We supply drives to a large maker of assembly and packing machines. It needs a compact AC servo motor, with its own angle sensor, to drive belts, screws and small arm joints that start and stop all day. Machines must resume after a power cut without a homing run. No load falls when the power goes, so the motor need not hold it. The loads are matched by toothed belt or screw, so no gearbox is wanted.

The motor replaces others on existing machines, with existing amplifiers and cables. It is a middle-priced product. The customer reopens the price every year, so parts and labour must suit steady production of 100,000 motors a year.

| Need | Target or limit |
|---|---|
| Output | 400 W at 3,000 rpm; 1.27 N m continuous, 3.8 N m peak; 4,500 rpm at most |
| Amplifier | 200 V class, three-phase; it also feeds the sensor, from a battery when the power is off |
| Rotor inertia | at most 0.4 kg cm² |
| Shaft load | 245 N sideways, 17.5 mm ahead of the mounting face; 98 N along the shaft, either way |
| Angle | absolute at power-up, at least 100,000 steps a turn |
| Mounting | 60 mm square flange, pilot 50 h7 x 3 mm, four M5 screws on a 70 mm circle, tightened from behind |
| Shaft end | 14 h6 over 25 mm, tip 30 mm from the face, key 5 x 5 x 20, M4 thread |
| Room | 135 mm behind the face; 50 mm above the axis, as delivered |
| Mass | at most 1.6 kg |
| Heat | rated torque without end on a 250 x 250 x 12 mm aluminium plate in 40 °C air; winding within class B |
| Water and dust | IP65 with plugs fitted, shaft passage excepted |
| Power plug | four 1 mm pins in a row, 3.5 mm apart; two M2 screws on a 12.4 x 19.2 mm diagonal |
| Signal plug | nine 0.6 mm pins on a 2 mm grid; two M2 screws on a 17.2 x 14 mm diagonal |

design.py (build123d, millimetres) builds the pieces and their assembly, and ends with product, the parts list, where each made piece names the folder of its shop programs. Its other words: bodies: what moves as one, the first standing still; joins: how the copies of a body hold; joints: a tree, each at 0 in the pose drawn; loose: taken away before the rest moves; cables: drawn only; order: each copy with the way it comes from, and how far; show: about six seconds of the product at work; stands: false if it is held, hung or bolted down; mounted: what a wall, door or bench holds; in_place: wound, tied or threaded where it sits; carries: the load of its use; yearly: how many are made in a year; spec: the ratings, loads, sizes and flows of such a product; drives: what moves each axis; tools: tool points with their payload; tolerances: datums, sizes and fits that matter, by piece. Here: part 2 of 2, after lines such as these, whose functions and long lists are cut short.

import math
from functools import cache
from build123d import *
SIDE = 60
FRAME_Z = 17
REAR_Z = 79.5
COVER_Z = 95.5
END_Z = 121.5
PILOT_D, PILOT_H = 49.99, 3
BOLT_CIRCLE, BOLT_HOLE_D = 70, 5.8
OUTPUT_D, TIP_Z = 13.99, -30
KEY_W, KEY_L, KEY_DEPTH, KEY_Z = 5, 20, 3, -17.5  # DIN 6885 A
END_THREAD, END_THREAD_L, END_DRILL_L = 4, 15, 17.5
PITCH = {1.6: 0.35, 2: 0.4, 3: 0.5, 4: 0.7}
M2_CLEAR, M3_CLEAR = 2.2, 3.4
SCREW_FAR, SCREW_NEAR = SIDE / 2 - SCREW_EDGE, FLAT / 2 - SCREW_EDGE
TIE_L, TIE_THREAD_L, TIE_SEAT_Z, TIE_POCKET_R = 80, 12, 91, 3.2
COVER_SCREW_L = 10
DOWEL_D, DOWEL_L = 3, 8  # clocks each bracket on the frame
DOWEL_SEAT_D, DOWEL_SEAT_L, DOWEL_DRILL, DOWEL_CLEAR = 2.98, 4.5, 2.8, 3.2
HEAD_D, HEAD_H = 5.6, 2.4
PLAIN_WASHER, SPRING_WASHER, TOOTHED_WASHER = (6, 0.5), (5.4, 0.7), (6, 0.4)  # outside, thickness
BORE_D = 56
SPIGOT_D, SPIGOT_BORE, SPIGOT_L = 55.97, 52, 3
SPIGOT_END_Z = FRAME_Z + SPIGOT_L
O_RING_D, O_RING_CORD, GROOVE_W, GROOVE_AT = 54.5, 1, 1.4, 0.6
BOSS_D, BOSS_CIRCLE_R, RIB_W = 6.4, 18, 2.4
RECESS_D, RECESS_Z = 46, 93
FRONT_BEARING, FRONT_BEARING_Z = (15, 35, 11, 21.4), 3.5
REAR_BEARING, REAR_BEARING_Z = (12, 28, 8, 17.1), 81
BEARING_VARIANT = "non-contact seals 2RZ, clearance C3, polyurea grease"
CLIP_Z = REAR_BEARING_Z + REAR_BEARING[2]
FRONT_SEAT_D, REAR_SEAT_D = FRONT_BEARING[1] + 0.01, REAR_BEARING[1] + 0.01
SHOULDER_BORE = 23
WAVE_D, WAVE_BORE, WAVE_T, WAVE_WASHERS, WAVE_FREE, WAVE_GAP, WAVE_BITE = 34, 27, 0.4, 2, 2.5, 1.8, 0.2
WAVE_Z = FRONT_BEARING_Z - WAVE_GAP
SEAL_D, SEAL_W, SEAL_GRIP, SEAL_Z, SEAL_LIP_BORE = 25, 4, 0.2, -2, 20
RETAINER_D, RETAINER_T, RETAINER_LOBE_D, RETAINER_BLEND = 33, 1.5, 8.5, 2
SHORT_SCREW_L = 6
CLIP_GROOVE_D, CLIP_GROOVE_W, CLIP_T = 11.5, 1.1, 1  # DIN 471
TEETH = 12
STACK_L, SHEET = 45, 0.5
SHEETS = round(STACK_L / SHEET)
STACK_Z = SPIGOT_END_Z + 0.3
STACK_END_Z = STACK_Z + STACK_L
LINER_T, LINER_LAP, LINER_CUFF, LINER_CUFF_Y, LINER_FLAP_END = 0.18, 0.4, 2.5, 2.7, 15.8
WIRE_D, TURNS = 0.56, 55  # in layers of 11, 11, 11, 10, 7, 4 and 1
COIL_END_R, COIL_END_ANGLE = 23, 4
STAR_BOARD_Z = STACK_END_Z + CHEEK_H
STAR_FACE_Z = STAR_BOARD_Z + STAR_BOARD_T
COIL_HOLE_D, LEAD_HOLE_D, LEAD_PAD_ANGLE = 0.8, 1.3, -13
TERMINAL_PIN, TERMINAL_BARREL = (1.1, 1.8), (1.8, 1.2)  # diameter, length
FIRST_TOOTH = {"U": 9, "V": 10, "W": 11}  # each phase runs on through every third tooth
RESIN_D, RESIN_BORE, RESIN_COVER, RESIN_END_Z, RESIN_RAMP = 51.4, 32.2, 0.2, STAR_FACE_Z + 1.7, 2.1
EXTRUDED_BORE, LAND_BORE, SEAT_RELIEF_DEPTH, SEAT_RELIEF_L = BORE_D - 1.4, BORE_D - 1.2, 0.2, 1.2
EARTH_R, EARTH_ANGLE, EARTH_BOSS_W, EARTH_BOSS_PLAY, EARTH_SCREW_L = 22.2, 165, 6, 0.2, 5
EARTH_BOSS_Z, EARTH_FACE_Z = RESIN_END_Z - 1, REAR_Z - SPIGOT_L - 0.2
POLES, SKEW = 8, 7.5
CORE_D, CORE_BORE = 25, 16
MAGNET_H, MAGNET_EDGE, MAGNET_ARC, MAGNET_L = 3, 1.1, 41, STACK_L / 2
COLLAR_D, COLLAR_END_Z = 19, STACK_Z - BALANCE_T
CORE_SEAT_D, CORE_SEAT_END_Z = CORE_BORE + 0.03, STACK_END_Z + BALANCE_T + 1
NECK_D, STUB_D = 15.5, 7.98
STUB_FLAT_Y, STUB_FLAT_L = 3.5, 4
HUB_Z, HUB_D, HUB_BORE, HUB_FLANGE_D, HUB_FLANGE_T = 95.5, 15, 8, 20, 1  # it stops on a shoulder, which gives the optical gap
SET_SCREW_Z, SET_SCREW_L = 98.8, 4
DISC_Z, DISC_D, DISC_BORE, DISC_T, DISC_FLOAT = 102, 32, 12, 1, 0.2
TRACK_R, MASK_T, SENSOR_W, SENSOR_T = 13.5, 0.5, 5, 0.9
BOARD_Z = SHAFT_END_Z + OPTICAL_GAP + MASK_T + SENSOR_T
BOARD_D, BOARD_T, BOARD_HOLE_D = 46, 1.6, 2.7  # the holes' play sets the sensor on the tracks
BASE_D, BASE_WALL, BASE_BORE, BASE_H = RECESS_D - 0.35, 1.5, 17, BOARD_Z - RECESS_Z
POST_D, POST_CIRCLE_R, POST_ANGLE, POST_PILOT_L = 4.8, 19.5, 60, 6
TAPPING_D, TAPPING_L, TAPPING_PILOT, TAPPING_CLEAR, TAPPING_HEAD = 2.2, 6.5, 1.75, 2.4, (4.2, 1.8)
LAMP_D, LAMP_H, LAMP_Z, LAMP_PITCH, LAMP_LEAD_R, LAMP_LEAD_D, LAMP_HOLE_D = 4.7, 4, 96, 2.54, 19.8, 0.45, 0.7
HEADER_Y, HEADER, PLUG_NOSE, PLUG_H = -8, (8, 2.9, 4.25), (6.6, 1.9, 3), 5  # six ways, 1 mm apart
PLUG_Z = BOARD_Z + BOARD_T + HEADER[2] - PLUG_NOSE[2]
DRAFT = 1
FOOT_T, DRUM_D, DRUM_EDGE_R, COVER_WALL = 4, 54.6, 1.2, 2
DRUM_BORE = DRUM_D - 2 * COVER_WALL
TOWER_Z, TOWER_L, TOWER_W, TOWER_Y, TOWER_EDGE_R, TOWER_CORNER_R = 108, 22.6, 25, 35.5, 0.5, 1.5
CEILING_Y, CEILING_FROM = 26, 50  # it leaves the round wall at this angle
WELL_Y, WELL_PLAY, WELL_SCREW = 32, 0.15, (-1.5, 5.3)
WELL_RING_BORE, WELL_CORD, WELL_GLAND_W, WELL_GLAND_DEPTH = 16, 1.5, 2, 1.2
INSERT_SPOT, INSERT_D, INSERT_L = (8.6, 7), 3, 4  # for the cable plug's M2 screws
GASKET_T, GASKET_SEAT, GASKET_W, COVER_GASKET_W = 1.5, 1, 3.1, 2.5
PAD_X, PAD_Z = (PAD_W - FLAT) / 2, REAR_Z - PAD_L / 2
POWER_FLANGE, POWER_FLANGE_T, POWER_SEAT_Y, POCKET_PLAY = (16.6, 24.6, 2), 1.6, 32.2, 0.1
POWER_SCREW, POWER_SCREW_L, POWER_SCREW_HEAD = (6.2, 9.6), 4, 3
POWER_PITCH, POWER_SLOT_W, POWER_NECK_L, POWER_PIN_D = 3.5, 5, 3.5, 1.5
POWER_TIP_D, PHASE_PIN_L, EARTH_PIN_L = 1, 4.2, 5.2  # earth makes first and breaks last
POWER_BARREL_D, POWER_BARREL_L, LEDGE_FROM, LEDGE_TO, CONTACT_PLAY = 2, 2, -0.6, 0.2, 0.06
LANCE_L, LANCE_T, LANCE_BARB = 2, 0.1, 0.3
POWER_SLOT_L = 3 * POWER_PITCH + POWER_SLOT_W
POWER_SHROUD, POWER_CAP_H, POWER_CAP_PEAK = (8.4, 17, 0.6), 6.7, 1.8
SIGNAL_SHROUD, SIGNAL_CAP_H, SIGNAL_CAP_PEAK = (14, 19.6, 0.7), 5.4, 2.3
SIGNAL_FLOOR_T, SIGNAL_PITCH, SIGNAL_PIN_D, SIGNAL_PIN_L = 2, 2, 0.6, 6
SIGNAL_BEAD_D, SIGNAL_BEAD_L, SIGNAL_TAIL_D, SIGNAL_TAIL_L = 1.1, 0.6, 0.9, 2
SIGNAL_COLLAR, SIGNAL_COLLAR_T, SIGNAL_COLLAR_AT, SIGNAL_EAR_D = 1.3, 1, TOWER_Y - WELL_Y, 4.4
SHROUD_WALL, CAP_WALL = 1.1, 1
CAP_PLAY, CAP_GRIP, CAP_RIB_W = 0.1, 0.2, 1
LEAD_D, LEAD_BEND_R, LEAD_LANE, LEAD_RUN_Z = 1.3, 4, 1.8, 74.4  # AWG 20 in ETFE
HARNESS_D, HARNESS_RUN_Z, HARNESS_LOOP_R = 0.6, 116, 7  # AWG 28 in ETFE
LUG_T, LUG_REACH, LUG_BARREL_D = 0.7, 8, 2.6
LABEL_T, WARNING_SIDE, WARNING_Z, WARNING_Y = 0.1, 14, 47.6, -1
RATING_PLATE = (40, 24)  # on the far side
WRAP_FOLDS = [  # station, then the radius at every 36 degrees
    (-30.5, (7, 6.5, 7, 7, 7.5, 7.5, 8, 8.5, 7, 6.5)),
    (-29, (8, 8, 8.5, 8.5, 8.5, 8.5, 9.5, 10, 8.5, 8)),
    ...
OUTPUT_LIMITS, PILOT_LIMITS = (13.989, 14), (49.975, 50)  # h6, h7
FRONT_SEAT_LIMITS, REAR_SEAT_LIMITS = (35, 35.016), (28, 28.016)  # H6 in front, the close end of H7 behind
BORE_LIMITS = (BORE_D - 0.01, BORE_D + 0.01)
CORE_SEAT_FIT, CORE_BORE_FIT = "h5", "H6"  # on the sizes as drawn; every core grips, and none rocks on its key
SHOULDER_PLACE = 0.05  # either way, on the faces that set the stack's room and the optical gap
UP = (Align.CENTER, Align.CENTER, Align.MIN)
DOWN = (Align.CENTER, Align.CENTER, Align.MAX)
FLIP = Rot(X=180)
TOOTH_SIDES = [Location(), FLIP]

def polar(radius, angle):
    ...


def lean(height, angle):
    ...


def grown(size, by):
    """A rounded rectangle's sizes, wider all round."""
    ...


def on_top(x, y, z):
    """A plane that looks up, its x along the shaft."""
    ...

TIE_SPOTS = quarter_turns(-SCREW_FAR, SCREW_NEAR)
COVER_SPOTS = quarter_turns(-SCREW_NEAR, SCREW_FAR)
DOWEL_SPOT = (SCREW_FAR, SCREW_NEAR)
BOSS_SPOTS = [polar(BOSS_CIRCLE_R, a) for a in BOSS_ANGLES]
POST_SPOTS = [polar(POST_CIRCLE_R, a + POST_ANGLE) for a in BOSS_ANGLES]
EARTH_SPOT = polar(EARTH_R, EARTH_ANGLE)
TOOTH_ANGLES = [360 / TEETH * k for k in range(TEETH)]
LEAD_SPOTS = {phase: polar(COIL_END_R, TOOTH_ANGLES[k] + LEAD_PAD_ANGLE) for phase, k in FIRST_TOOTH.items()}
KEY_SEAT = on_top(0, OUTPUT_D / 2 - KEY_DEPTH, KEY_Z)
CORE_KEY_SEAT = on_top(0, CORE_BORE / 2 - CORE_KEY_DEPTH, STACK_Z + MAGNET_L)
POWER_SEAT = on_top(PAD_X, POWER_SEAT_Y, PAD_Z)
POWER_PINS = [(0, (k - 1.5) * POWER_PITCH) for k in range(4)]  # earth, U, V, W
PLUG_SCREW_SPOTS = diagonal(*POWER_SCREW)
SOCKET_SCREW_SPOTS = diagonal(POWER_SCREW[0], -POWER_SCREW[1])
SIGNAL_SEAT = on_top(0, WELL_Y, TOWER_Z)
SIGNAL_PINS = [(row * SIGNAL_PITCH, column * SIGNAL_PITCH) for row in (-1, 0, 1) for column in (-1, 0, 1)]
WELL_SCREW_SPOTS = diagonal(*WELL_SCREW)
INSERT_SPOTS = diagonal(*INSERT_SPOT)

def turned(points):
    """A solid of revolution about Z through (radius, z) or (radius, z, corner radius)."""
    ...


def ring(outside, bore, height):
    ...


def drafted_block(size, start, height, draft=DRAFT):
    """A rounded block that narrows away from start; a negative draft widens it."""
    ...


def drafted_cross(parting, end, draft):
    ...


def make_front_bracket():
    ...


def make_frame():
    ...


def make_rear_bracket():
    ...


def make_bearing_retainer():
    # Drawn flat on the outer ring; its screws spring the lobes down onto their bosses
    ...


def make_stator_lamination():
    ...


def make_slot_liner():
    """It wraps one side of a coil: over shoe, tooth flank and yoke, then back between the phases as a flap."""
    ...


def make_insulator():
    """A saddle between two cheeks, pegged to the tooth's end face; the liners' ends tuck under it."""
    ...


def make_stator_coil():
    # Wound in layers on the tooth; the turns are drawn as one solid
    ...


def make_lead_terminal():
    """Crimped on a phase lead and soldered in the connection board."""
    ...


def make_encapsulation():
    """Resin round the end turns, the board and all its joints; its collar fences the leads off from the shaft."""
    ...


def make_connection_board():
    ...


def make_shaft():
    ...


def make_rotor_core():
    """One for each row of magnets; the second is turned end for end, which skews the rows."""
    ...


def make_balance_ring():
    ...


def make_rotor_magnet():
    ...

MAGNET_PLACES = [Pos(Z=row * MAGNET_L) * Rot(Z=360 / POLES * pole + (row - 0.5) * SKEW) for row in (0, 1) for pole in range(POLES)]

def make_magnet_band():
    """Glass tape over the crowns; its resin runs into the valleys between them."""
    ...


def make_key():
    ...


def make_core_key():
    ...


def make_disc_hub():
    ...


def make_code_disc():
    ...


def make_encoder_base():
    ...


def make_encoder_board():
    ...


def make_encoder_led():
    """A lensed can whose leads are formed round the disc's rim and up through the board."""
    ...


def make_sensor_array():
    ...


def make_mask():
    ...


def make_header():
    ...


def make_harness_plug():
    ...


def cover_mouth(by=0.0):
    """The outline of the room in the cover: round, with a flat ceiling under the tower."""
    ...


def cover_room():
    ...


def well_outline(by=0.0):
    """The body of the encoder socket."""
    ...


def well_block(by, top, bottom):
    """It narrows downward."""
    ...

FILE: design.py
def make_encoder_cover():
    r, front = DRUM_D / 2, TOWER_Z - TOWER_L / 2
    with BuildPart() as part:
        add(drafted_cross(COVER_Z, COVER_Z + FOOT_T, DRAFT))
        add(turned([(0, COVER_Z), (r + 0.8, COVER_Z), (r + 0.8, COVER_Z + FOOT_T), (r, COVER_Z + FOOT_T, 0.2),
                    (r - lean(END_Z - COVER_Z - FOOT_T, DRAFT), END_Z, DRUM_EDGE_R), (0, END_Z)]))
        with BuildPart() as tower:
            for z, width in ((front, TOWER_W), (front + TOWER_L, TOWER_W - 2 * lean(TOWER_L, 0.6))):
                with BuildSketch(Plane.XY.offset(z)), Locations((0, TOWER_Y)):
                    Rectangle(width, TOWER_Y / 2, align=(Align.CENTER, Align.MAX))
            loft(ruled=True)
            fillet(tower.edges().filter_by(Axis.Y, tolerance=1).group_by(Axis.Z)[-1], TOWER_CORNER_R)
            fillet(tower.edges().group_by(Axis.Y)[-1].group_by(Axis.Z)[-1], TOWER_EDGE_R)
        # Well for the socket: the O-ring at its mouth surrounds the screws and the harness
        with Locations(SIGNAL_SEAT):
            add(well_block(WELL_PLAY, SIGNAL_COLLAR_AT, -DRUM_BORE / 4), mode=Mode.SUBTRACT)
            add(well_block(WELL_GLAND_W, SIGNAL_COLLAR_AT, SIGNAL_COLLAR_AT - WELL_GLAND_DEPTH), mode=Mode.SUBTRACT)
            for turn in (0, 180):
                with Locations(Rot(Z=turn) * Pos(WELL_SCREW[0], WELL_SCREW[1] + 1.5)):
                    add(drafted_block((POST_D, POST_D + 3, 2), 0, CEILING_Y - WELL_Y - 1, -DRAFT))
            with Locations(*WELL_SCREW_SPOTS):
                Hole(TAPPING_PILOT / 2, DRUM_BORE / 4)
            with Locations(Pos(Z=SIGNAL_COLLAR_AT)), Locations(*INSERT_SPOTS):
                Cylinder(INSERT_D / 2, INSERT_L + 1, align=DOWN, mode=Mode.SUBTRACT)
        add(cover_room(), mode=Mode.SUBTRACT)
        with Locations(Pos(Z=COVER_Z)), Locations(*COVER_SPOTS):
            Hole(M3_CLEAR / 2)
    return part.part


def make_cover_gasket():
    with BuildPart() as part:
        extrude(cover_mouth(COVER_GASKET_W), amount=GASKET_T)
        extrude(cover_mouth(), amount=GASKET_T, mode=Mode.SUBTRACT)
    return part.part


# ---- Sockets and caps: z points up from their seats, x along the shaft


def shroud(size, start, height, floor):
    """The wall that guides a cable plug, and the room inside it, which a rib keys."""
    inside = grown(size, -SHROUD_WALL - lean(start - floor, DRAFT))
    with BuildPart() as room:
        add(drafted_block(inside, floor, start + height - floor, -0.6))
        with Locations((-inside[0] / 2, POWER_PITCH)):
            add(drafted_block((1.8, 1.4, 0.5), floor, start + height - floor, 0.6), mode=Mode.SUBTRACT)
    return drafted_block(size, start, height), room.part


def make_power_socket():
    wall, room = shroud(POWER_SHROUD, POWER_FLANGE_T, POWER_CAP_H - CAP_WALL - 0.2, POWER_FLANGE_T)
    with BuildPart() as part:
        add(drafted_block(POWER_FLANGE, 0, POWER_FLANGE_T))
        add(wall)
        add(room, mode=Mode.SUBTRACT)
        with BuildSketch():
            SlotOverall(POWER_SLOT_L - 2 * POCKET_PLAY, POWER_SLOT_W - 2 * POCKET_PLAY, rotation=90)
        extrude(amount=-POWER_NECK_L, taper=DRAFT)
        # Each contact holds a ledge between its barrel and its lances
        with Locations(*POWER_PINS):
            Hole(POWER_PIN_D / 2)
            with Locations(Pos(Z=LEDGE_FROM)):
                Cylinder(POWER_BARREL_D / 2, POWER_NECK_L, align=DOWN, mode=Mode.SUBTRACT)
            with Locations(Pos(Z=LEDGE_TO)):
                Cylinder(POWER_PIN_D / 2 + LANCE_BARB + 0.1, POWER_FLANGE_T - LEDGE_TO, align=UP, mode=Mode.SUBTRACT)
        with Locations(*PLUG_SCREW_SPOTS):
            Hole(M2_CLEAR / 2)
        with Locations(*SOCKET_SCREW_SPOTS):
            add(turned([(0, 0), (0.9, 0), (0.9, POWER_FLANGE_T + 0.9 - POWER_SCREW_HEAD / 2),
                        (POWER_SCREW_HEAD / 2, POWER_FLANGE_T), (0, POWER_FLANGE_T)]), mode=Mode.SUBTRACT)
    return part.part


def make_power_gasket():
    with BuildPart() as part:
        with BuildSketch():
            SlotOverall(POWER_SLOT_L + 2 * GASKET_W, POWER_SLOT_W + 2 * GASKET_W, rotation=90)
            SlotOverall(POWER_SLOT_L, POWER_SLOT_W, rotation=90, mode=Mode.SUBTRACT)
        extrude(amount=GASKET_T)
    return part.part


def make_encoder_socket():
    """Moulded round its nine contacts; its collar closes the O-ring's gland."""
    top, height = SIGNAL_COLLAR_AT + SIGNAL_COLLAR_T, SIGNAL_CAP_H - CAP_WALL - 0.2
    wall, room = shroud(SIGNAL_SHROUD, top, height, top)
    with BuildPart() as part:
        add(well_block(0, SIGNAL_COLLAR_AT, 0))
        with BuildSketch(Plane.XY.offset(SIGNAL_COLLAR_AT)):
            RectangleRounded(*grown(SIGNAL_SHROUD, SIGNAL_COLLAR))
            with Locations(*INSERT_SPOTS):
                Circle(SIGNAL_EAR_D / 2)
                Circle(M2_CLEAR / 2, mode=Mode.SUBTRACT)
        extrude(amount=SIGNAL_COLLAR_T)
        add(wall)
        add(room, mode=Mode.SUBTRACT)
        add(well_block(-SHROUD_WALL, top + height, SIGNAL_FLOOR_T), mode=Mode.SUBTRACT)
        with Locations(*SIGNAL_PINS):
            add(make_signal_contact(), mode=Mode.SUBTRACT)
        with Locations(*WELL_SCREW_SPOTS):
            Hole(TAPPING_CLEAR / 2)
    return part.part


def hipped_block(size, eaves, peak, edge_r):
    """A drafted block with rounded eaves under a four-sided roof."""
    with BuildPart() as part:
        with BuildSketch():
            RectangleRounded(*size)
        extrude(amount=eaves, taper=DRAFT)
        fillet(part.edges().group_by(Axis.Z)[-1], edge_r)
        loft([part.faces().sort_by(Axis.Z)[-1], Vertex(0, 0, eaves + peak)], ruled=True)
    return part.part


def shipping_cap(shroud_size, eaves, peak):
    """Four ribs with a lead-in bear on the shroud and bow the soft walls out."""
    side, top = shroud_size[0] / 2, eaves - 0.7 * CAP_WALL
    with BuildPart() as part:
        add(hipped_block(grown(shroud_size, CAP_WALL), eaves, peak, CAP_WALL))
        add(hipped_block(grown(shroud_size, CAP_PLAY), eaves - CAP_WALL, peak, 0.2), mode=Mode.SUBTRACT)
        with BuildSketch(*[Plane.XZ.offset(way * shroud_size[1] / 4) for way in (-1, 1)]):
            Polygon((side + 2 * CAP_PLAY, 0.3), (side + CAP_WALL / 2, 0.3), (side + CAP_WALL / 2, top),
                    *[(side - CAP_GRIP - lean(z, DRAFT), z) for z in (top, 1.5)], align=None)
            mirror(about=Plane.YZ)
        extrude(amount=CAP_RIB_W / 2, both=True)
    return part.part


def make_power_cap():
    return shipping_cap(POWER_SHROUD, POWER_CAP_H, POWER_CAP_PEAK)


def make_encoder_cap():
    return shipping_cap(SIGNAL_SHROUD, SIGNAL_CAP_H, SIGNAL_CAP_PEAK)


def power_pin(length):
    """A crimp barrel, a seat and a pin; four sprung lances open above the socket's ledge and take the plug's push."""
    pin, seat, barrel = POWER_TIP_D / 2, (POWER_PIN_D - CONTACT_PLAY) / 2, (POWER_BARREL_D - CONTACT_PLAY) / 2
    foot, tip, barb = LEDGE_FROM - POWER_BARREL_L, POWER_FLANGE_T + length, POWER_PIN_D / 2 + LANCE_BARB
    catch, root = LEDGE_TO + 0.02, LEDGE_TO + LANCE_L
    with BuildPart() as part:
        add(turned([(barb, catch), (pin + LANCE_T, root), (pin, root + 0.4), (pin, root), (barb - LANCE_T, catch)]))
        with Locations(Pos(Z=LEDGE_TO)), PolarLocations(0, 2, angular_range=180):
            Box(3 * barb, 0.2, LANCE_L - 0.2, align=UP, mode=Mode.SUBTRACT)
        add(turned([(0, foot), (barrel, foot), (barrel, LEDGE_FROM), (seat, LEDGE_FROM), (seat, LEDGE_TO - 0.1), (pin, LEDGE_TO),
                    (pin, tip, 0.4), (0, tip)]))
    return part.part


def make_phase_contact():
    return power_pin(PHASE_PIN_L)


def make_earth_contact():
    return power_pin(EARTH_PIN_L)


@cache
def make_signal_contact():
    """A solder tail, a bead that the socket's floor shuts in, and a pin."""
    pin, bead, tail, tip = SIGNAL_PIN_D / 2, SIGNAL_BEAD_D / 2, SIGNAL_TAIL_D / 2, SIGNAL_FLOOR_T + SIGNAL_PIN_L
    low, high = (SIGNAL_FLOOR_T - SIGNAL_BEAD_L) / 2, (SIGNAL_FLOOR_T + SIGNAL_BEAD_L) / 2
    return turned([(0, -SIGNAL_TAIL_L), (tail, -SIGNAL_TAIL_L), (tail, 0), (pin, 0), (pin, low), (bead, low), (bead, high), (pin, high),
                   (pin, tip, 0.25), (0, tip)])


# ---- Standard parts and supplies


def inner_ring(bore, outside, width, shoulder):
    with BuildPart() as part:
        add(ring(shoulder, bore, width))
        chamfer(part.edges().filter_by(GeomType.CIRCLE).group_by(SortBy.RADIUS)[0], 0.3)
    return part.part


def outer_ring(bore, outside, width, shoulder):
    # Balls and seals are drawn as one recessed band
    with BuildPart() as part:
        add(ring(outside, outside + bore - shoulder, width))
        chamfer(part.edges().filter_by(GeomType.CIRCLE).group_by(SortBy.RADIUS)[-1], 0.3)
        with Locations(Pos(Z=0.4)):
            add(ring(outside - 1, shoulder + 0.1, width - 0.8))
    return part.part


def make_wave_washer():
    # Three waves. Two washers, nested, press the rotor rearward with about 100 N once the bearings' play is taken up.
    # The pair is drawn just higher than its gap, not at free height
    rise = WAVE_GAP + WAVE_BITE - WAVE_WASHERS * WAVE_T
    rims = [Edge.make_spline([(*polar(d / 2, a), rise * math.sin(math.radians(1.5 * a)) ** 2) for a in range(0, 360, 15)], periodic=True)
            for d in (WAVE_BORE, WAVE_D)]
    with BuildPart() as part:
        add(Solid.extrude(Face.make_surface_from_curves(*rims), (0, 0, WAVE_T)))
    return part.part


def make_shaft_seal():
    r, lip = (SEAL_D + SEAL_GRIP) / 2, FRONT_BEARING[0] / 2 - 0.15
    return turned([(r, 0), (r, SEAL_W), (lip + 0.7, SEAL_W), (lip + 0.7, 2.4), (lip, 1.2), (lip + 0.7, 0.5), (lip + 1.8, 0.5),
                   (lip + 1.8, SEAL_W - 1.2), (r - 1.4, SEAL_W - 1.2), (r - 1.4, 0)])


def make_o_ring():
    with BuildPart() as part:
        Torus((O_RING_D + O_RING_CORD) / 2, O_RING_CORD / 2)
    return part.part


def make_socket_o_ring():
    """As it lies round the socket's body."""
    path = well_outline(WELL_CORD / 2).wire()
    with BuildPart() as part:
        with BuildSketch(Plane(path @ 0, z_dir=path % 0)):
            Circle(WELL_CORD / 2)
        sweep(path=path)
    return part.part


def make_plug_insert():
    return ring(INSERT_D, 2, -INSERT_L)


def make_circlip():
    with BuildPart() as part:
        with BuildSketch():
            with Locations((0, -0.4)):
                Circle(CLIP_GROOVE_D / 2 + 1.4)
            with Locations((0, 7.2)), GridLocations(3.8, 0, 2, 1):
                Circle(1.6)
                Circle(0.85, mode=Mode.SUBTRACT)
            Circle(CLIP_GROOVE_D / 2, mode=Mode.SUBTRACT)
            Rectangle(0.8, CLIP_GROOVE_D, align=(Align.CENTER, Align.MIN), mode=Mode.SUBTRACT)
        extrude(amount=CLIP_T)
    return part.part


def pan_screw(d, length, head_d=HEAD_D, head_h=HEAD_H, washers=()):
    """A cross-recessed pan head screw; the origin lies under its captive washers."""
    with BuildPart() as part:
        z = 0
        for outside, thickness in washers:
            with Locations(Pos(Z=z)):
                Cylinder(outside / 2, thickness, align=UP)
            z += thickness
        add(turned([(0, z - length), (0.38 * d, z - length), (d / 2, z - length + 0.12 * d), (d / 2, z), (head_d / 2, z),
                    (head_d / 2, z + head_h, 0.55 * head_h), (0, z + head_h)]))
        for plane in (Plane.XZ, Plane.YZ):
            with BuildSketch(plane), Locations((0, z + head_h)):
                Polygon((-d / 2, 0), (-d / 6, -d / 2), (d / 6, -d / 2), (d / 2, 0), align=None)
            extrude(amount=d / 9, both=True, mode=Mode.SUBTRACT)
    return part.part


def make_power_socket_screw():
    head = POWER_SCREW_HEAD / 2
    with BuildPart() as part:
        add(turned([(0, 0), (head, 0), (0.8, 0.8 - head), (0.8, 0.2 - POWER_SCREW_L), (0.6, -POWER_SCREW_L), (0, -POWER_SCREW_L)]))
        Box(1.6, 0.35, 0.6, align=DOWN, mode=Mode.SUBTRACT)
        Box(0.35, 1.6, 0.6, align=DOWN, mode=Mode.SUBTRACT)
    return part.part


def make_dowel():
    with BuildPart() as part:
        Cylinder(DOWEL_D / 2, DOWEL_L, align=UP)
        chamfer(part.edges().filter_by(GeomType.CIRCLE), 0.3)
    return part.part


def make_set_screw():
    with BuildPart() as part:
        Cylinder(3 / 2, SET_SCREW_L, align=DOWN)
        chamfer(part.edges().sort_by(Axis.Z)[0], 0.35)
        with BuildSketch():
            RegularPolygon(1.5 / 2, 6, major_radius=False)
        extrude(amount=-1.6, mode=Mode.SUBTRACT)
    return part.part


def make_earth_lug():
    with BuildPart() as part:
        with BuildSketch():
            Circle(HEAD_D / 2)
            Rectangle(2, LUG_REACH, align=(Align.CENTER, Align.MIN))
            Circle(3.2 / 2, mode=Mode.SUBTRACT)
        extrude(amount=LUG_T)
        with Locations(on_top(0, LUG_REACH, -LUG_BARREL_D / 2 + LUG_T / 2)):
            Cylinder(LUG_BARREL_D / 2, LUG_REACH / 2, align=DOWN)
    return part.part


def make_warning_label():
    with BuildPart() as part:
        with BuildSketch() as film:
            RegularPolygon(WARNING_SIDE / math.sqrt(3), 3, rotation=90)
            fillet(film.vertices(), 0.3)
        extrude(amount=LABEL_T)
    return part.part


def make_rating_plate():
    with BuildPart() as part:
        with BuildSketch():
            RectangleRounded(*RATING_PLATE, 1.5)
        extrude(amount=LABEL_T)
    return part.part


def make_shaft_wrapping():
    with BuildPart() as part:
        for z, radii in WRAP_FOLDS:
            with BuildSketch(Plane.XY.offset(z)):
                Polygon(*[polar(r, 360 / len(radii) * k) for k, r in enumerate(radii)], align=None)
        loft(ruled=True)
        Cylinder(OUTPUT_D / 2 + 0.02, -TIP_Z, align=DOWN, mode=Mode.SUBTRACT)
        Box(KEY_W + 0.04, OUTPUT_D / 2 - KEY_DEPTH + KEY_W + 0.02, KEY_L / 2 - KEY_Z, align=(Align.CENTER, Align.MIN, Align.MAX),
            mode=Mode.SUBTRACT)
    return part.part



MOTOR = Location(Plane((0, 0, SIDE / 2), x_dir=(0, 1, 0), z_dir=(1, 0, 0)))
TOOTH_PLACES = [MOTOR * Pos(Z=STACK_Z + STACK_L / 2) * Rot(Z=a) for a in TOOTH_ANGLES]
POWER = MOTOR * POWER_SEAT.location
SIGNAL = MOTOR * SIGNAL_SEAT.location
NEAR_SIDE = MOTOR * Plane((-SIDE / 2, WARNING_Y, WARNING_Z), x_dir=(0, 0, 1), z_dir=(-1, 0, 0)).location
FAR_SIDE = MOTOR * Plane((SIDE / 2, 0, (FRAME_Z + REAR_Z) / 2), x_dir=(0, 0, -1), z_dir=(1, 0, 0)).location


def at(z, spot=(0, 0)):
    return MOTOR * Pos(*spot, z)


if __name__ == "__main__":
    lamination, liner, insulator, coil = make_stator_lamination(), make_slot_liner(), make_insulator(), make_stator_coil()
    core, magnet, balance_ring, wave_washer = make_rotor_core(), make_rotor_magnet(), make_balance_ring(), make_wave_washer()
    spigot_ring, dowel, terminal, insert = make_o_ring(), make_dowel(), make_lead_terminal(), make_plug_insert()
    phase_contact, signal_contact, socket_screw = make_phase_contact(), make_signal_contact(), make_power_socket_screw()
    tie_screw = pan_screw(3, TIE_L, washers=[SPRING_WASHER])
    cover_screw = pan_screw(3, COVER_SCREW_L, washers=[PLAIN_WASHER, SPRING_WASHER])
    short_screw = pan_screw(3, SHORT_SCREW_L)
    earth_screw = pan_screw(3, EARTH_SCREW_L, washers=[TOOTHED_WASHER])
    tapping_screw = pan_screw(TAPPING_D, TAPPING_L, *TAPPING_HEAD)
    assembly = Compound(children=[
        MOTOR * make_front_bracket(),  # Front bracket-1
        MOTOR * make_frame(),  # Frame-1
        MOTOR * make_rear_bracket(),  # Rear bracket-1
        MOTOR * make_encoder_cover(),  # Encoder cover-1
        *[at(TIE_SEAT_Z, spot) * tie_screw for spot in TIE_SPOTS],  # Tie screw
        *[at(COVER_Z + FOOT_T, spot) * cover_screw for spot in COVER_SPOTS],  # Cover screw
        *[at(z, DOWEL_SPOT) * dowel for z in (FRAME_Z - DOWEL_SEAT_L, REAR_Z + DOWEL_SEAT_L - DOWEL_L)],  # Dowel
        at(FRAME_Z + GROOVE_AT + GROOVE_W / 2) * spigot_ring,  # O-ring-1
        at(REAR_Z - GROOVE_AT - GROOVE_W / 2) * spigot_ring,  # O-ring-2
        at(COVER_Z) * make_cover_gasket(),  # Cover gasket-1
        *[tooth * Pos(Z=k * SHEET - STACK_L / 2) * lamination for tooth in TOOTH_PLACES for k in range(SHEETS)],  # Stator lamination
        *[tooth * side * liner for tooth in TOOTH_PLACES for side in TOOTH_SIDES],  # Slot liner
        *[tooth * side * Pos(Z=STACK_L / 2) * insulator for tooth in TOOTH_PLACES for side in TOOTH_SIDES],  # Insulator
        *[tooth * coil for tooth in TOOTH_PLACES],  # Stator coil
        MOTOR * make_encapsulation(),  # Encapsulation-1
        at(STAR_BOARD_Z) * make_connection_board(),  # Connection board-1
        *[at(STAR_FACE_Z, spot) * terminal for spot in LEAD_SPOTS.values()],  # Lead terminal
        MOTOR * make_shaft(),  # Shaft-1
        MOTOR * KEY_SEAT.location * make_key(),  # Key-1
        MOTOR * CORE_KEY_SEAT.location * make_core_key(),  # Core key-1
        *[at(STACK_Z + (row + 0.5) * MAGNET_L) * Rot(Y=180 * row) * core for row in (0, 1)],  # Rotor core
        *[at(STACK_Z) * place * magnet for place in MAGNET_PLACES[::2]],  # North magnet
        *[at(STACK_Z) * place * magnet for place in MAGNET_PLACES[1::2]],  # South magnet
        at(STACK_Z) * make_magnet_band(),  # Magnet band-1
        *[at(z) * balance_ring for z in (COLLAR_END_Z, STACK_END_Z)],  # Balance ring
        at(SEAL_Z) * make_shaft_seal(),  # Shaft seal-1
        *[at(WAVE_Z - WAVE_BITE / 2 + k * WAVE_T) * wave_washer for k in range(WAVE_WASHERS)],  # Wave washer
        at(FRONT_BEARING_Z) * inner_ring(*FRONT_BEARING),  # Front bearing inner-1
        at(FRONT_BEARING_Z) * outer_ring(*FRONT_BEARING),  # Front bearing outer-1
        at(REAR_BEARING_Z) * inner_ring(*REAR_BEARING),  # Rear bearing inner-1
        at(REAR_BEARING_Z) * outer_ring(*REAR_BEARING),  # Rear bearing outer-1
        at(CLIP_Z) * make_circlip(),  # Circlip-1
        at(REAR_BEARING_Z - RETAINER_T) * make_bearing_retainer(),  # Bearing retainer-1
        *[at(REAR_BEARING_Z - RETAINER_T, spot) * FLIP * short_screw for spot in BOSS_SPOTS],  # Retainer screw
        at(EARTH_FACE_Z, EARTH_SPOT) * Rot(Z=EARTH_ANGLE - 180) * make_earth_lug(),  # Earth lug-1
        at(EARTH_FACE_Z + LUG_T, EARTH_SPOT) * earth_screw,  # Earth screw-1
        at(RECESS_Z) * make_encoder_base(),  # Encoder base-1
        *[at(RECESS_Z + BASE_WALL, spot) * short_screw for spot in BOSS_SPOTS],  # Base screw
        at(LAMP_Z, (0, -TRACK_R)) * make_encoder_led(),  # Encoder LED-1
        MOTOR * make_disc_hub(),  # Disc hub-1
        MOTOR * on_top(0, STUB_FLAT_Y + SET_SCREW_L, SET_SCREW_Z).location * make_set_screw(),  # Set screw-1
        at(DISC_Z) * make_code_disc(),  # Code disc-1
        at(BOARD_Z - SENSOR_T, (0, -TRACK_R)) * make_mask(),  # Mask-1
        at(BOARD_Z, (0, -TRACK_R)) * make_sensor_array(),  # Sensor array-1
        at(BOARD_Z) * make_encoder_board(),  # Encoder board-1
        *[at(BOARD_Z + BOARD_T, spot) * tapping_screw for spot in POST_SPOTS],  # Board screw
        at(BOARD_Z + BOARD_T, (0, HEADER_Y)) * make_header(),  # Header-1
        at(PLUG_Z, (0, HEADER_Y)) * make_harness_plug(),  # Harness plug-1
        POWER * Pos(Z=-GASKET_SEAT) * make_power_gasket(),  # Power gasket-1
        POWER * make_power_socket(),  # Power socket-1
        POWER * Pos(*POWER_PINS[0]) * make_earth_contact(),  # Earth contact-1
        *[POWER * Pos(*spot) * phase_contact for spot in POWER_PINS[1:]],  # Phase contact
        *[POWER * Pos(*spot, POWER_FLANGE_T) * socket_screw for spot in SOCKET_SCREW_SPOTS],  # Power socket screw
        POWER * Pos(Z=POWER_FLANGE_T) * make_power_cap(),  # Power cap-1
        *[SIGNAL * Pos(*spot, SIGNAL_COLLAR_AT) * insert for spot in INSERT_SPOTS],  # Plug insert
        SIGNAL * Pos(Z=SIGNAL_COLLAR_AT - WELL_GLAND_DEPTH / 2) * make_socket_o_ring(),  # Socket O-ring-1
        SIGNAL * make_encoder_socket(),  # Encoder socket-1
        *[SIGNAL * Pos(*spot) * signal_contact for spot in SIGNAL_PINS],  # Signal contact
        *[SIGNAL * Pos(*spot, SIGNAL_FLOOR_T) * tapping_screw for spot in WELL_SCREW_SPOTS],  # Encoder socket screw
        SIGNAL * Pos(Z=SIGNAL_COLLAR_AT + SIGNAL_COLLAR_T) * make_encoder_cap(),  # Encoder cap-1
        NEAR_SIDE * make_warning_label(),  # Warning label-1
        FAR_SIDE * make_rating_plate(),  # Rating plate-1
        MOTOR * make_shaft_wrapping(),  # Shaft wrapping-1
    ])


# ---- Product

REAR, FRONT, ABOVE, BELOW = [1, 0, 0], [-1, 0, 0], [0, 0, 1], [0, 0, -1]
SHAFT_LOAD_AT = [KEY_Z, 0, SIDE / 2]


def copies(piece, count, first=1):
    return [f"{piece}-{first + k}" for k in range(count)]


def sheet_of(tooth, k):
    return f"Stator lamination-{tooth % TEETH * SHEETS + k + 1}"


def put(names, way, travel):
    return {"put": [names] if isinstance(names, str) else names, "from": way, "travel": travel}


def outward(angle):
    return [0, *polar(1, angle)]


def male_thread(d, start, end):
    return [{"male": True, "d": d, "pitch": PITCH[d], "from": [0, 0, start], "to": [0, 0, end]}]


def wire(d, colour, *way):
    """A lead through (point, heading) pairs in motor coordinates."""
    return {"d": d, "finish": f"{colour} plastic",
            "through": [["stator", [z, x, y + SIDE / 2], list(Vector(w, u, v).normalized())] for (x, y, z), (u, v, w) in way]}


def from_power_pin(k):
    """Out of the contact, and in an S over the resin's ramp."""
    x, top = PAD_X + POWER_PINS[k][1], POWER_SEAT_Y + LEDGE_FROM - POWER_BARREL_L
    out, back = polar(LEAD_BEND_R, 45)
    rim = math.sqrt((RESIN_D / 2) ** 2 - x ** 2)
    return [((x, top, PAD_Z), (0, -1, 0)), ((x, top - out, PAD_Z + LEAD_BEND_R - back), (0, -1, 1)),
            ((x, rim - out - 1, LEAD_RUN_Z), (0, -1, 0))]


def earth_lead():
    """The short way to the boss in the frame."""
    x, y = polar(LUG_REACH, EARTH_ANGLE - 90)
    barrel = (EARTH_SPOT[0] + x, EARTH_SPOT[1] + y, EARTH_FACE_Z + (LUG_T - LUG_BARREL_D) / 2)
    mouth = (PAD_X + POWER_PINS[0][1] - 0.5, 24.5, PAD_Z + 1.4)
    return wire(LEAD_D, "green", from_power_pin(0)[0], (mouth, (-0.3, -1, 0.8)), (barrel, (-x, -y, 0)))


def phase_lead(k, phase, colour):
    """Round the resin's collar to its terminal; drawn taut, it lets the contact stand clear of the pad to be put into the socket."""
    lane, end = (3 - k) * LEAD_LANE, TOOTH_ANGLES[FIRST_TOOTH[phase]] + LEAD_PAD_ANGLE - 360
    (x, y), (u, v), top = LEAD_SPOTS[phase], polar(LEAD_BEND_R, end - 90 + 10 * lane), STAR_FACE_Z + TERMINAL_BARREL[1]
    turn = ((PAD_X + POWER_PINS[k][1] + LEAD_BEND_R + lane / 2, 17.5 - lane, LEAD_RUN_Z), (1, -0.1, 0))
    arc = [((*polar(COIL_END_R - lane, a), LEAD_RUN_Z), (*polar(1, a - 90), 0)) for a in (25, (end + 60) / 2, end + 32)]
    return wire(LEAD_D, colour, *from_power_pin(k), turn, *arc, ((x - u, y - v, top + LEAD_BEND_R), (u, v, 0)), ((x, y, top), (0, 0, -1)))


def harness_wire(k, colour):
    """From the two rear rows of contacts to the plug, in a loop that lets the cover come off before it is unplugged."""
    along, x = SIGNAL_PINS[3 + k % 2 * 3 + k // 2]
    way, top = k - 2.5, PLUG_Z + PLUG_H
    turn_y, r = HEADER_Y - (HARNESS_RUN_Z - top), HARNESS_LOOP_R + way
    return wire(HARNESS_D, colour,
                ((x, WELL_Y - SIGNAL_TAIL_L, TOWER_Z + along), (0, -1, 0)),
                ((x, CEILING_Y - 1, TOWER_Z + along), (0, -1, 0)),
                ((HARNESS_LOOP_R + way, 11, HARNESS_RUN_Z), (0.45, -1, 0)),
                ((HARNESS_LOOP_R + r, turn_y, HARNESS_RUN_Z), (0, -1, 0)),
                ((HARNESS_LOOP_R, turn_y - r, HARNESS_RUN_Z), (-1, 0, 0)),
                ((-way, turn_y, HARNESS_RUN_Z), (0, 1, 0)),
                ((-way, HEADER_Y, top), (0, 0, -1)))


def wound_tooth(k):
    angle = TOOTH_ANGLES[k]
    return {"group": f"tooth {k + 1}", "steps": [
        # The die presses each sheet on the one before, and a whole stack drops out of it
        *[put(sheet_of(k, n), REAR, 2) for n in range(SHEETS)],
        put(f"Slot liner-{2 * k + 1}", outward(angle + 90), 10),
        put(f"Slot liner-{2 * k + 2}", outward(angle - 90), 10),
        put(f"Insulator-{2 * k + 1}", REAR, 10),
        put(f"Insulator-{2 * k + 2}", FRONT, 10),
        {"put": [f"Stator coil-{k + 1}"], "in_place": "wound"}]}  # the liners' flaps are then folded over it


def made(folder, material, finish, **more):
    return {"folder": folder, "material": material, "finish": finish, **more}

def bought(name, material, finish, **more):
    return {"bought": name, "material": material, "finish": finish, **more}


def close_round(d, z, limits):
    return {"at": [0, -d / 2, z], "size": [round(limit - d, 3) for limit in limits]}


def close_face(r, z):
    return {"at": [0, -r, z], "place": SHOULDER_PLACE}


POWER_CONTACTS = ["Earth contact-1", *copies("Phase contact", len(FIRST_TOOTH))]
SIGNAL_CONTACTS, TERMINALS = copies("Signal contact", len(SIGNAL_PINS)), copies("Lead terminal", len(LEAD_SPOTS))
MAGNETS = [name for pair in zip(copies("North magnet", POLES), copies("South magnet", POLES)) for name in pair]
TIE_TIP = SPRING_WASHER[1] - TIE_L
COVER_SCREW_TIP = PLAIN_WASHER[1] + SPRING_WASHER[1] - COVER_SCREW_L

product = {
    "name": "400 W AC servo motor, 60 mm flange",
    "yearly": 100000,
    "pieces": {
        "Front bracket": made("front_bracket", "aluminium A380", "cast aluminium"),
        "Frame": made("frame", "aluminium 6063-T6", "#272522 paint"),
        "Rear bracket": made("rear_bracket", "aluminium A380", "cast aluminium"),
        "Encoder cover": made("encoder_cover", "PBT-GF30 V0", "black plastic"),
        "Stator lamination": made("stator_lamination", "electrical steel M400-50A", "steel"),
        "Insulator": made("insulator", "PBT-GF30 V0", "#e6dfc8 plastic"),
        "Connection board": made("connection_board", "FR4", "green plastic"),
        "Shaft": made("shaft", "steel C45", "steel"),
        "Rotor core": made("rotor_core", "sintered steel", "steel"),
        "Balance ring": made("balance_ring", "brass C260", "brass"),
        "Bearing retainer": made("bearing_retainer", "spring steel", "blackened steel"),
        "Encoder base": made("encoder_base", "PPS-GF40", "dark grey plastic"),
        "Disc hub": made("disc_hub", "aluminium 6061-T6", "aluminium"),
        "Encoder board": made("encoder_board", "FR4", "green plastic"),
        "Power socket": made("power_socket", "PBT-GF30 V0", "black plastic"),
        "Encoder socket": made("encoder_socket", "PBT-GF30 V0", "black plastic"),
        "Power cap": made("power_cap", "LDPE", "black plastic", flexible=True),
        "Encoder cap": made("encoder_cap", "LDPE", "black plastic", flexible=True),
        # The foam is closed-cell silicone sponge
        "Cover gasket": made("cover_gasket", "foam", "black rubber"),
        "Power gasket": made("power_gasket", "foam", "black rubber"),
        # Wire, resin and tape are bought; the maker winds the coils, casts the resin and winds the band in place
        "Stator coil": bought(f"enamelled copper winding wire {WIRE_D} mm, class F, {TURNS} turns", "copper", "copper", grams=13.5),
        "Encapsulation": bought("epoxy potting resin, class F", "epoxy resin", "clear", grams=18),
        "Magnet band": bought("glass fibre and epoxy banding tape", "glass fibre epoxy", "clear", grams=6),
        "Slot liner": bought(f"creased aramid slot insulation paper {LINER_T} mm", "aramid paper", "white plastic", grams=0.15),
        **{f"{pole} magnet": bought(f"NdFeB N42SH arc magnet 9.5 x 3 x 22.5, nickel plated, {pole.lower()} pole outward", "NdFeB", "nickel",
                                    grams=3.9) for pole in ("North", "South")},
        "Key": bought("parallel key DIN 6885 A 5x5x20", "steel C45", "steel"),
        "Core key": bought("parallel key DIN 6885 A 3x3x10", "steel C45", "steel"),
        # Greased for life; their seals don't rub, which keeps the encoder and the shaft seal cool
        "Front bearing inner": {"bought": "BEARING 6202", "variant": BEARING_VARIANT},
        "Front bearing outer": {"bought": "BEARING 6202", "variant": BEARING_VARIANT},
        "Rear bearing inner": {"bought": "BEARING 6001", "variant": BEARING_VARIANT},
        "Rear bearing outer": {"bought": "BEARING 6001", "variant": BEARING_VARIANT},
        "Wave washer": bought(f"bearing preload wave washer {WAVE_BORE} x {WAVE_D} x {WAVE_T}, free height {WAVE_FREE}",
                              "spring steel", "blackened steel", flexible=True),
        "Circlip": bought("circlip DIN 471 12x1", "spring steel", "blackened steel", flexible=True),
        "Shaft seal": bought("radial shaft lip seal 15x25x4", "rubber NBR", "black rubber", grams=2.5),
        "O-ring": {"bought": f"ORING {O_RING_D}x{O_RING_CORD}"},
        "Socket O-ring": bought(f"O-ring {WELL_RING_BORE} x {WELL_CORD}, 70 Shore", "rubber NBR", "black rubber"),
        "Plug insert": {"bought": f"INSERT M2x{INSERT_L}"},
        "Tie screw": bought(f"pan head screw M3x{TIE_L}, class 8.8, with captive spring washer", "steel", "zinc steel",
                            threads=male_thread(3, TIE_TIP + TIE_THREAD_L, TIE_TIP)),
        "Cover screw": bought(f"pan head screw M3x{COVER_SCREW_L} with captive spring and plain washers", "steel", "zinc steel",
                              threads=male_thread(3, 0, COVER_SCREW_TIP)),
        "Power socket screw": bought(f"countersunk screw ISO 7046 M1.6x{POWER_SCREW_L} with locking patch", "steel", "blackened steel",
                                     threads=male_thread(1.6, -0.7, -POWER_SCREW_L)),
        "Earth screw": bought(f"pan head screw M3x{EARTH_SCREW_L} with captive toothed lock washer", "steel", "zinc steel",
                              threads=male_thread(3, 0, TOOTHED_WASHER[1] - EARTH_SCREW_L)),
        **{name: {"bought": f"ISO7045 M3x{SHORT_SCREW_L} with locking patch"} for name in ("Retainer screw", "Base screw")},
        **{name: {"bought": f"TAPPING {TAPPING_D}x{TAPPING_L}"} for name in ("Board screw", "Encoder socket screw")},
        "Set screw": {"bought": f"ISO4026 M3x{SET_SCREW_L} with locking patch"},
        "Dowel": {"bought": f"ISO2338 {DOWEL_D}x{DOWEL_L}"},
        "Earth lug": bought("crimp ring terminal M3, 0.5 mm2", "copper", "tin"),
        "Lead terminal": bought("board-in crimp terminal, AWG 20, 9 A, tinned", "brass", "tin"),
        "Phase contact": bought("crimp pin contact 1 mm with retaining clip, 250 V 9 A, tinned", "brass", "tin"),
        "Earth contact": bought("crimp pin contact 1 mm with retaining clip, first-mate length, 250 V 9 A, tinned", "brass", "tin"),
        "Signal contact": bought("mould-in pin contact 0.6 mm with solder tail, 1 A, gold plated", "brass", "gold"),
        # The encoder reaches about 88 C on a bare plate: its cement and every chip on its board are rated for 100 C too
        "Code disc": bought("glass code disc 32 x 12 x 1, three nonius tracks, 17 bit", "glass", "clear"),
        "Mask": bought("glass reticle 4 x 4 x 0.5", "glass", "clear"),
        "Sensor array": bought("photodiode array chip, optical QFN-32, 3.3 V 10 mA, rated for 100 C", "epoxy", "black plastic", grams=0.1),
        "Encoder LED": bought("infrared LED 850 nm 20 mA, TO-46 with collimating lens, 25 mm leads, rated for 100 C",
                              "steel", "nickel", grams=0.4),
        "Header": bought("connector header 1 mm pitch, 6 way, 1 A, rated for 100 C", "PA6", "white plastic", grams=0.2),
        "Harness plug": bought("keyed crimp plug 1 mm pitch, 6 way, 1 A, rated for 100 C", "PBT", "white plastic", grams=0.1),
        "Warning label": bought("self-adhesive hot surface label", "PET", "#e0c020 plastic"),
        "Rating plate": bought("self-adhesive polyester label 40 x 24", "PET", "light grey plastic"),
        "Shaft wrapping": bought("anti-rust kraft paper", "paper", "#a5683a paint", grams=1),
    },
    "bodies": {
        "stator": ["Front bracket-1"],
        "rotor": ["Shaft-1", "Key-1", "Core key-1", *copies("Rotor core", 2), *MAGNETS, "Magnet band-1", *copies("Balance ring", 2),
                  "Front bearing inner-1", "Rear bearing inner-1", "Circlip-1", "Disc hub-1", "Set screw-1", "Code disc-1"],
        "wrapping": ["Shaft wrapping-1"],
        "power cap": ["Power cap-1"],
        "encoder cap": ["Encoder cap-1"],
    },
    "joins": [
        # The interlocks
        *[[sheet_of(k, n), sheet_of(k, n + 1), "press"] for k in range(TEETH) for n in range(SHEETS - 1)],
        *[[sheet_of(k, SHEETS // 2), sheet_of(k + 1, SHEETS // 2), "weld"] for k in range(TEETH)],
        [sheet_of(0, SHEETS // 2), "Frame-1", "press"],
        *[[name, "Connection board-1", "solder"] for name in (*copies("Stator coil", TEETH), *TERMINALS)],
        # The resin also grips iron, liners and insulators
        *[[name, "Encapsulation-1", "glue"] for name in (*copies("Stator coil", TEETH), "Connection board-1")],
        *[[name, "Shaft-1", "press"] for name in (*copies("Rotor core", 2), *copies("Balance ring", 2), "Front bearing inner-1",
                                                   "Rear bearing inner-1", "Key-1", "Core key-1")],
        *[[name, f"Rotor core-{k // POLES + 1}", "glue"] for k, name in enumerate(MAGNETS)],
        *[[f"Balance ring-{row}", f"Rotor core-{row}", "glue"] for row in (1, 2)],
        *[[name, "Magnet band-1", "glue"] for name in MAGNETS],
        ["Shaft seal-1", "Front bracket-1", "press"],
        ["Dowel-1", "Front bracket-1", "press"],
        ["Dowel-2", "Rear bracket-1", "press"],
        ["Circlip-1", "Shaft-1", "snap"],
        ["Code disc-1", "Disc hub-1", "glue"],
        ["Mask-1", "Sensor array-1", "glue"],
        ["Encoder LED-1", "Encoder base-1", "glue"],
        *[[name, "Encoder board-1", "solder"] for name in ("Sensor array-1", "Header-1", "Encoder LED-1")],
        ["Harness plug-1", "Header-1", "press"],  # its friction lock, which a hand undoes
        *[[name, "Power socket-1", "snap"] for name in POWER_CONTACTS],
        *[["Encoder socket-1", name, "overmould"] for name in SIGNAL_CONTACTS],
        *[[name, "Encoder cover-1", "press"] for name in copies("Plug insert", 2)],  # set hot
        ["Warning label-1", "Frame-1", "glue"],
        ["Rating plate-1", "Frame-1", "glue"],
    ],
    "joints": [
        {"name": "shaft", "type": "hinge", "on": "stator", "moves": "rotor", "at": [0, 0, SIDE / 2], "axis": REAR},
        # Packing that clings by friction and is pulled off before use; the paper may as well be unwound
        {"name": "wrapping", "type": "slide", "on": "rotor", "moves": "wrapping", "at": SHAFT_LOAD_AT, "axis": FRONT,
         "range": [0, 40], "loose": True},
        {"name": "power cap", "type": "slide", "on": "stator", "moves": "power cap", "at": list(POWER.position), "axis": ABOVE,
         "range": [0, 20], "loose": True},
        {"name": "encoder cap", "type": "slide", "on": "stator", "moves": "encoder cap", "at": list(SIGNAL.position), "axis": ABOVE,
         "range": [0, 20], "loose": True},
    ],
    # 4 x 55 turns a phase, 1.7 ohm, 0.51 N m/A when hot: 2.7 A rated, 8.1 A peak; 400 W at 3,000 rpm, 4,500 rpm at most.
    "drives": [{"joint": "shaft", "by": ["Stator coil-1", "North magnet-1"], "rated": 1.27, "peak": 3.8, "speed": 27000, "brake": False}],
    "tools": [{"on": "Shaft-1", "at": SHAFT_LOAD_AT, "payload_kg": 25}],
    # Rails, all from the amplifier in its own cabinet, which also holds the fuses, the overload trip and the stop circuit:
    #   U, V, W  200 V class, 2.7 A rated, 8.1 A peak: phase contacts, three leads, terminals, connection board, twelve coils in star
    #   earth    earth contact, green lead, lug and screw on the frame's boss, clamped bare faces to both brackets
    #   5 V      0.1 A: encoder socket, harness, plug, encoder board; its 3.3 V regulator feeds LED, sensor, processor and line driver
    #   3.6 V    battery for the turn count, and the RS-485 pair and shield, through the same harness; a TVS array guards the pair
    # The harness is soldered to its contacts, and all other ends are crimped; earth is green and yellow
    "cables": [
        earth_lead(),
        *[phase_lead(k, phase, colour) for k, (phase, colour) in enumerate(zip(FIRST_TOOTH, ("red", "white", "black")), 1)],
        *[harness_wire(k, colour) for k, colour in enumerate(("green", "orange", "white", "blue", "black", "red"))],
    ],
    "order": [
        *[wound_tooth(k) for k in range(TEETH)],
        # Each terminal brings its phase lead, with the contact crimped on the other end
        {"group": "wired board", "steps": [{"put": ["Connection board-1"]}, put(TERMINALS, REAR, 5)]},
        {"group": "wound stator", "steps": [
            # A fixture closes all twelve round a mandrel at once
            *[put(f"@tooth {k + 1}", REAR, 65) for k in range(TEETH)],
            put("@wired board", REAR, 10),
            {"put": ["Encapsulation-1"], "in_place": "poured"},  # under vacuum, once the winding has passed its tests
            put("Frame-1", REAR, 70)]},  # at 160 C it drops on to its shoulder, the earth boss in the resin's keyway, and shrinks tight
        {"group": "rotor", "steps": [
            {"put": ["Shaft-1"]},
            put("Balance ring-1", REAR, 90),
            put("Core key-1", ABOVE, 10),
            put("Rotor core-1", REAR, 90),
            put("Rotor core-2", REAR, 70),
            *[put(name, outward(place.orientation.Z), 10) for name, place in zip(MAGNETS, MAGNET_PLACES)],
            put("Balance ring-2", REAR, 45),
            {"put": ["Magnet band-1"], "in_place": "wound"},
            put(["Front bearing inner-1", "Front bearing outer-1"], FRONT, 50)]},
        {"group": "rear end", "steps": [
            {"put": ["Rear bracket-1"]},
            put("Dowel-2", FRONT, 15),
            put(["Rear bearing inner-1", "Rear bearing outer-1"], FRONT, 20),
            put("Bearing retainer-1", FRONT, 10),
            put(copies("Retainer screw", 3), FRONT, 15),
            put("O-ring-2", FRONT, 10)]},
        # This is done just above the pad: the phase contacts hang on the stator's leads, which are drawn out through the frame's slot
        {"group": "power socket", "steps": [{"put": ["Power socket-1"]}, put(POWER_CONTACTS, BELOW, 12)]},
        {"group": "encoder socket", "steps": [{"put": SIGNAL_CONTACTS}, put("Encoder socket-1", ABOVE, 15)]},  # joined in the mould
        {"group": "reading head", "steps": [
            {"put": ["Encoder board-1"]}, put("Sensor array-1", FRONT, 5), put("Header-1", REAR, 5), put("Mask-1", FRONT, 5)]},
        {"group": "cover", "steps": [
            {"put": ["Encoder cover-1"]},
            put(copies("Plug insert", 2), ABOVE, 10),
            put("Socket O-ring-1", ABOVE, 10),
            put("@encoder socket", ABOVE, 15),
            put(copies("Encoder socket screw", 2), ABOVE, 20)]},
        {"put": ["Front bracket-1"]},
        put("Dowel-1", REAR, 15),
        put("Shaft seal-1", REAR, 25),
        *[put(name, REAR, 25) for name in copies("Wave washer", WAVE_WASHERS)],
        put("O-ring-1", REAR, 10),
        put("@rotor", REAR, 55),
        put("@wound stator", REAR, 95),
        put("Power gasket-1", ABOVE, 5),
        put("@power socket", ABOVE, 10),
        put(copies("Power socket screw", 2), ABOVE, 15),
        put("Earth lug-1", REAR, 10),  # it stays inside, while its lead goes out through the slot, contact first
        put("Earth screw-1", REAR, 15),
        put("@rear end", REAR, 35),  # a sleeve presses on the inner ring, through the bracket's bore
        put(copies("Tie screw", 4), REAR, 95),
        put("Circlip-1", REAR, 20),
        put("Encoder base-1", REAR, 15),
        put(copies("Base screw", 3), REAR, 20),
        put("Encoder LED-1", REAR, 15),
        put("Disc hub-1", REAR, 15),  # home on the shaft's shoulder
        put("Set screw-1", ABOVE, 35),
        # The disc is nudged under a camera until its tracks run true within 0.002 on the turning shaft; then its cement is cured
        put("Code disc-1", REAR, 5),
        put("@reading head", REAR, 10),
        put(copies("Board screw", 3), REAR, 15),
        # Phasing: direct current from U to V and W locks the rotor, and the encoder stores that angle as its zero.
        # One turn against a master encoder then gives its table of remaining errors.
        put("Cover gasket-1", REAR, 20),
        put("Harness plug-1", REAR, 10),  # it already hangs on the cover's harness
        put("@cover", REAR, 25),
        put(copies("Cover screw", 4), REAR, 35),
        put("Key-1", ABOVE, 30),
        put("Warning label-1", [0, -1, 0], 5),
        put("Rating plate-1", [0, 1, 0], 5),
        put(["Power cap-1", "Encoder cap-1"], ABOVE, 15),
        put("Shaft wrapping-1", FRONT, 35),  # a sheet that is wrapped round by hand
    ],
    "show": [
        {"move": {"wrapping": 40, "power cap": 20, "encoder cap": 20}, "seconds": 1},
        {"move": {"shaft": 90}, "seconds": 0.6},
        {"move": {"shaft": 180}, "seconds": 0.6},
        {"move": {"shaft": -180}, "seconds": 1.2},
        {"move": {"shaft": 1080}, "seconds": 2.6, "steady": True},
    ],
    "carries": [{"on": ["Shaft-1"], "newtons": 245}, *[{"on": ["Shaft-1"], "newtons": 98, "way": way} for way in (REAR, FRONT)]],
    "tolerances": {
        "Front bracket": {
            "datums": [[0, 1 - SIDE / 2, FRAME_Z], [0, -FRONT_SEAT_D / 2, FRONT_BEARING_Z + 1],
                       [SCREW_FAR + DOWEL_SEAT_D / 2, SCREW_NEAR, FRAME_Z - DOWEL_SEAT_L / 2]],
            "features": [close_round(PILOT_D, -PILOT_H / 2, PILOT_LIMITS), close_round(FRONT_SEAT_D, FRONT_BEARING_Z + 1, FRONT_SEAT_LIMITS),
                         close_face(SPIGOT_BORE / 2 + 1, SPIGOT_END_Z)]},
        "Frame": {
            "datums": [[0, 1 - SIDE / 2, FRAME_Z], [0, -BORE_D / 2, STACK_Z], [M3_CLEAR / 2 - SCREW_FAR, SCREW_NEAR, STACK_Z]],
            "features": [close_round(BORE_D, STACK_Z + STACK_L / 2, BORE_LIMITS), close_face((BORE_D + LAND_BORE) / 4, STACK_END_Z)]},
        "Rear bracket": {
            "datums": [[0, -BOSS_CIRCLE_R, RECESS_Z], [0, -REAR_SEAT_D / 2, CLIP_Z - 1],
                       [SCREW_FAR + DOWEL_SEAT_D / 2, SCREW_NEAR, REAR_Z + DOWEL_SEAT_L / 2]],
            "features": [close_round(REAR_SEAT_D, CLIP_Z - 1, REAR_SEAT_LIMITS), close_face(SHOULDER_BORE / 2 + 1, CLIP_Z)]},
        "Shaft": {
            "features": [close_round(OUTPUT_D, KEY_Z, OUTPUT_LIMITS), close_face(NECK_D / 2 - 1, REAR_BEARING_Z),
                         close_face(STUB_D / 2 + 1, HUB_Z),
                         {"at": [0, -CORE_SEAT_D / 2, STACK_Z + MAGNET_L / 2], "size": CORE_SEAT_FIT}]},
        "Rotor core": {
            "datums": [[0, -(CORE_BORE + CORE_D) / 4, MAGNET_L / 2], [0, -CORE_BORE / 2, 0]],
            "features": [{"at": [0, -CORE_BORE / 2, 0], "size": CORE_BORE_FIT}]},
        "Disc hub": {
            "datums": [[0, 1 - HUB_D / 2, HUB_Z], [0, -HUB_BORE / 2, SET_SCREW_Z]],
            "features": [close_face(HUB_FLANGE_D / 2 - 1, DISC_Z)]},
    },
    "stands": False,
    "mounted": ["Front bracket-1"],
    "spec": {
        "grams": 1400, "volts": 200, "watts": 400, "ip": 65,  # watts at the shaft; IP65 with the cable plugs fitted
        "mates": [["Front bracket-1", f"PCD {BOLT_CIRCLE}"], ["Shaft-1", f"M{END_THREAD}"]],
        "loads": [{"on": "Shaft-1", "newtons": 245, "way": BELOW, "at": SHAFT_LOAD_AT}, {"joint": "shaft", "newton_metres": 3.8}],
    },
}
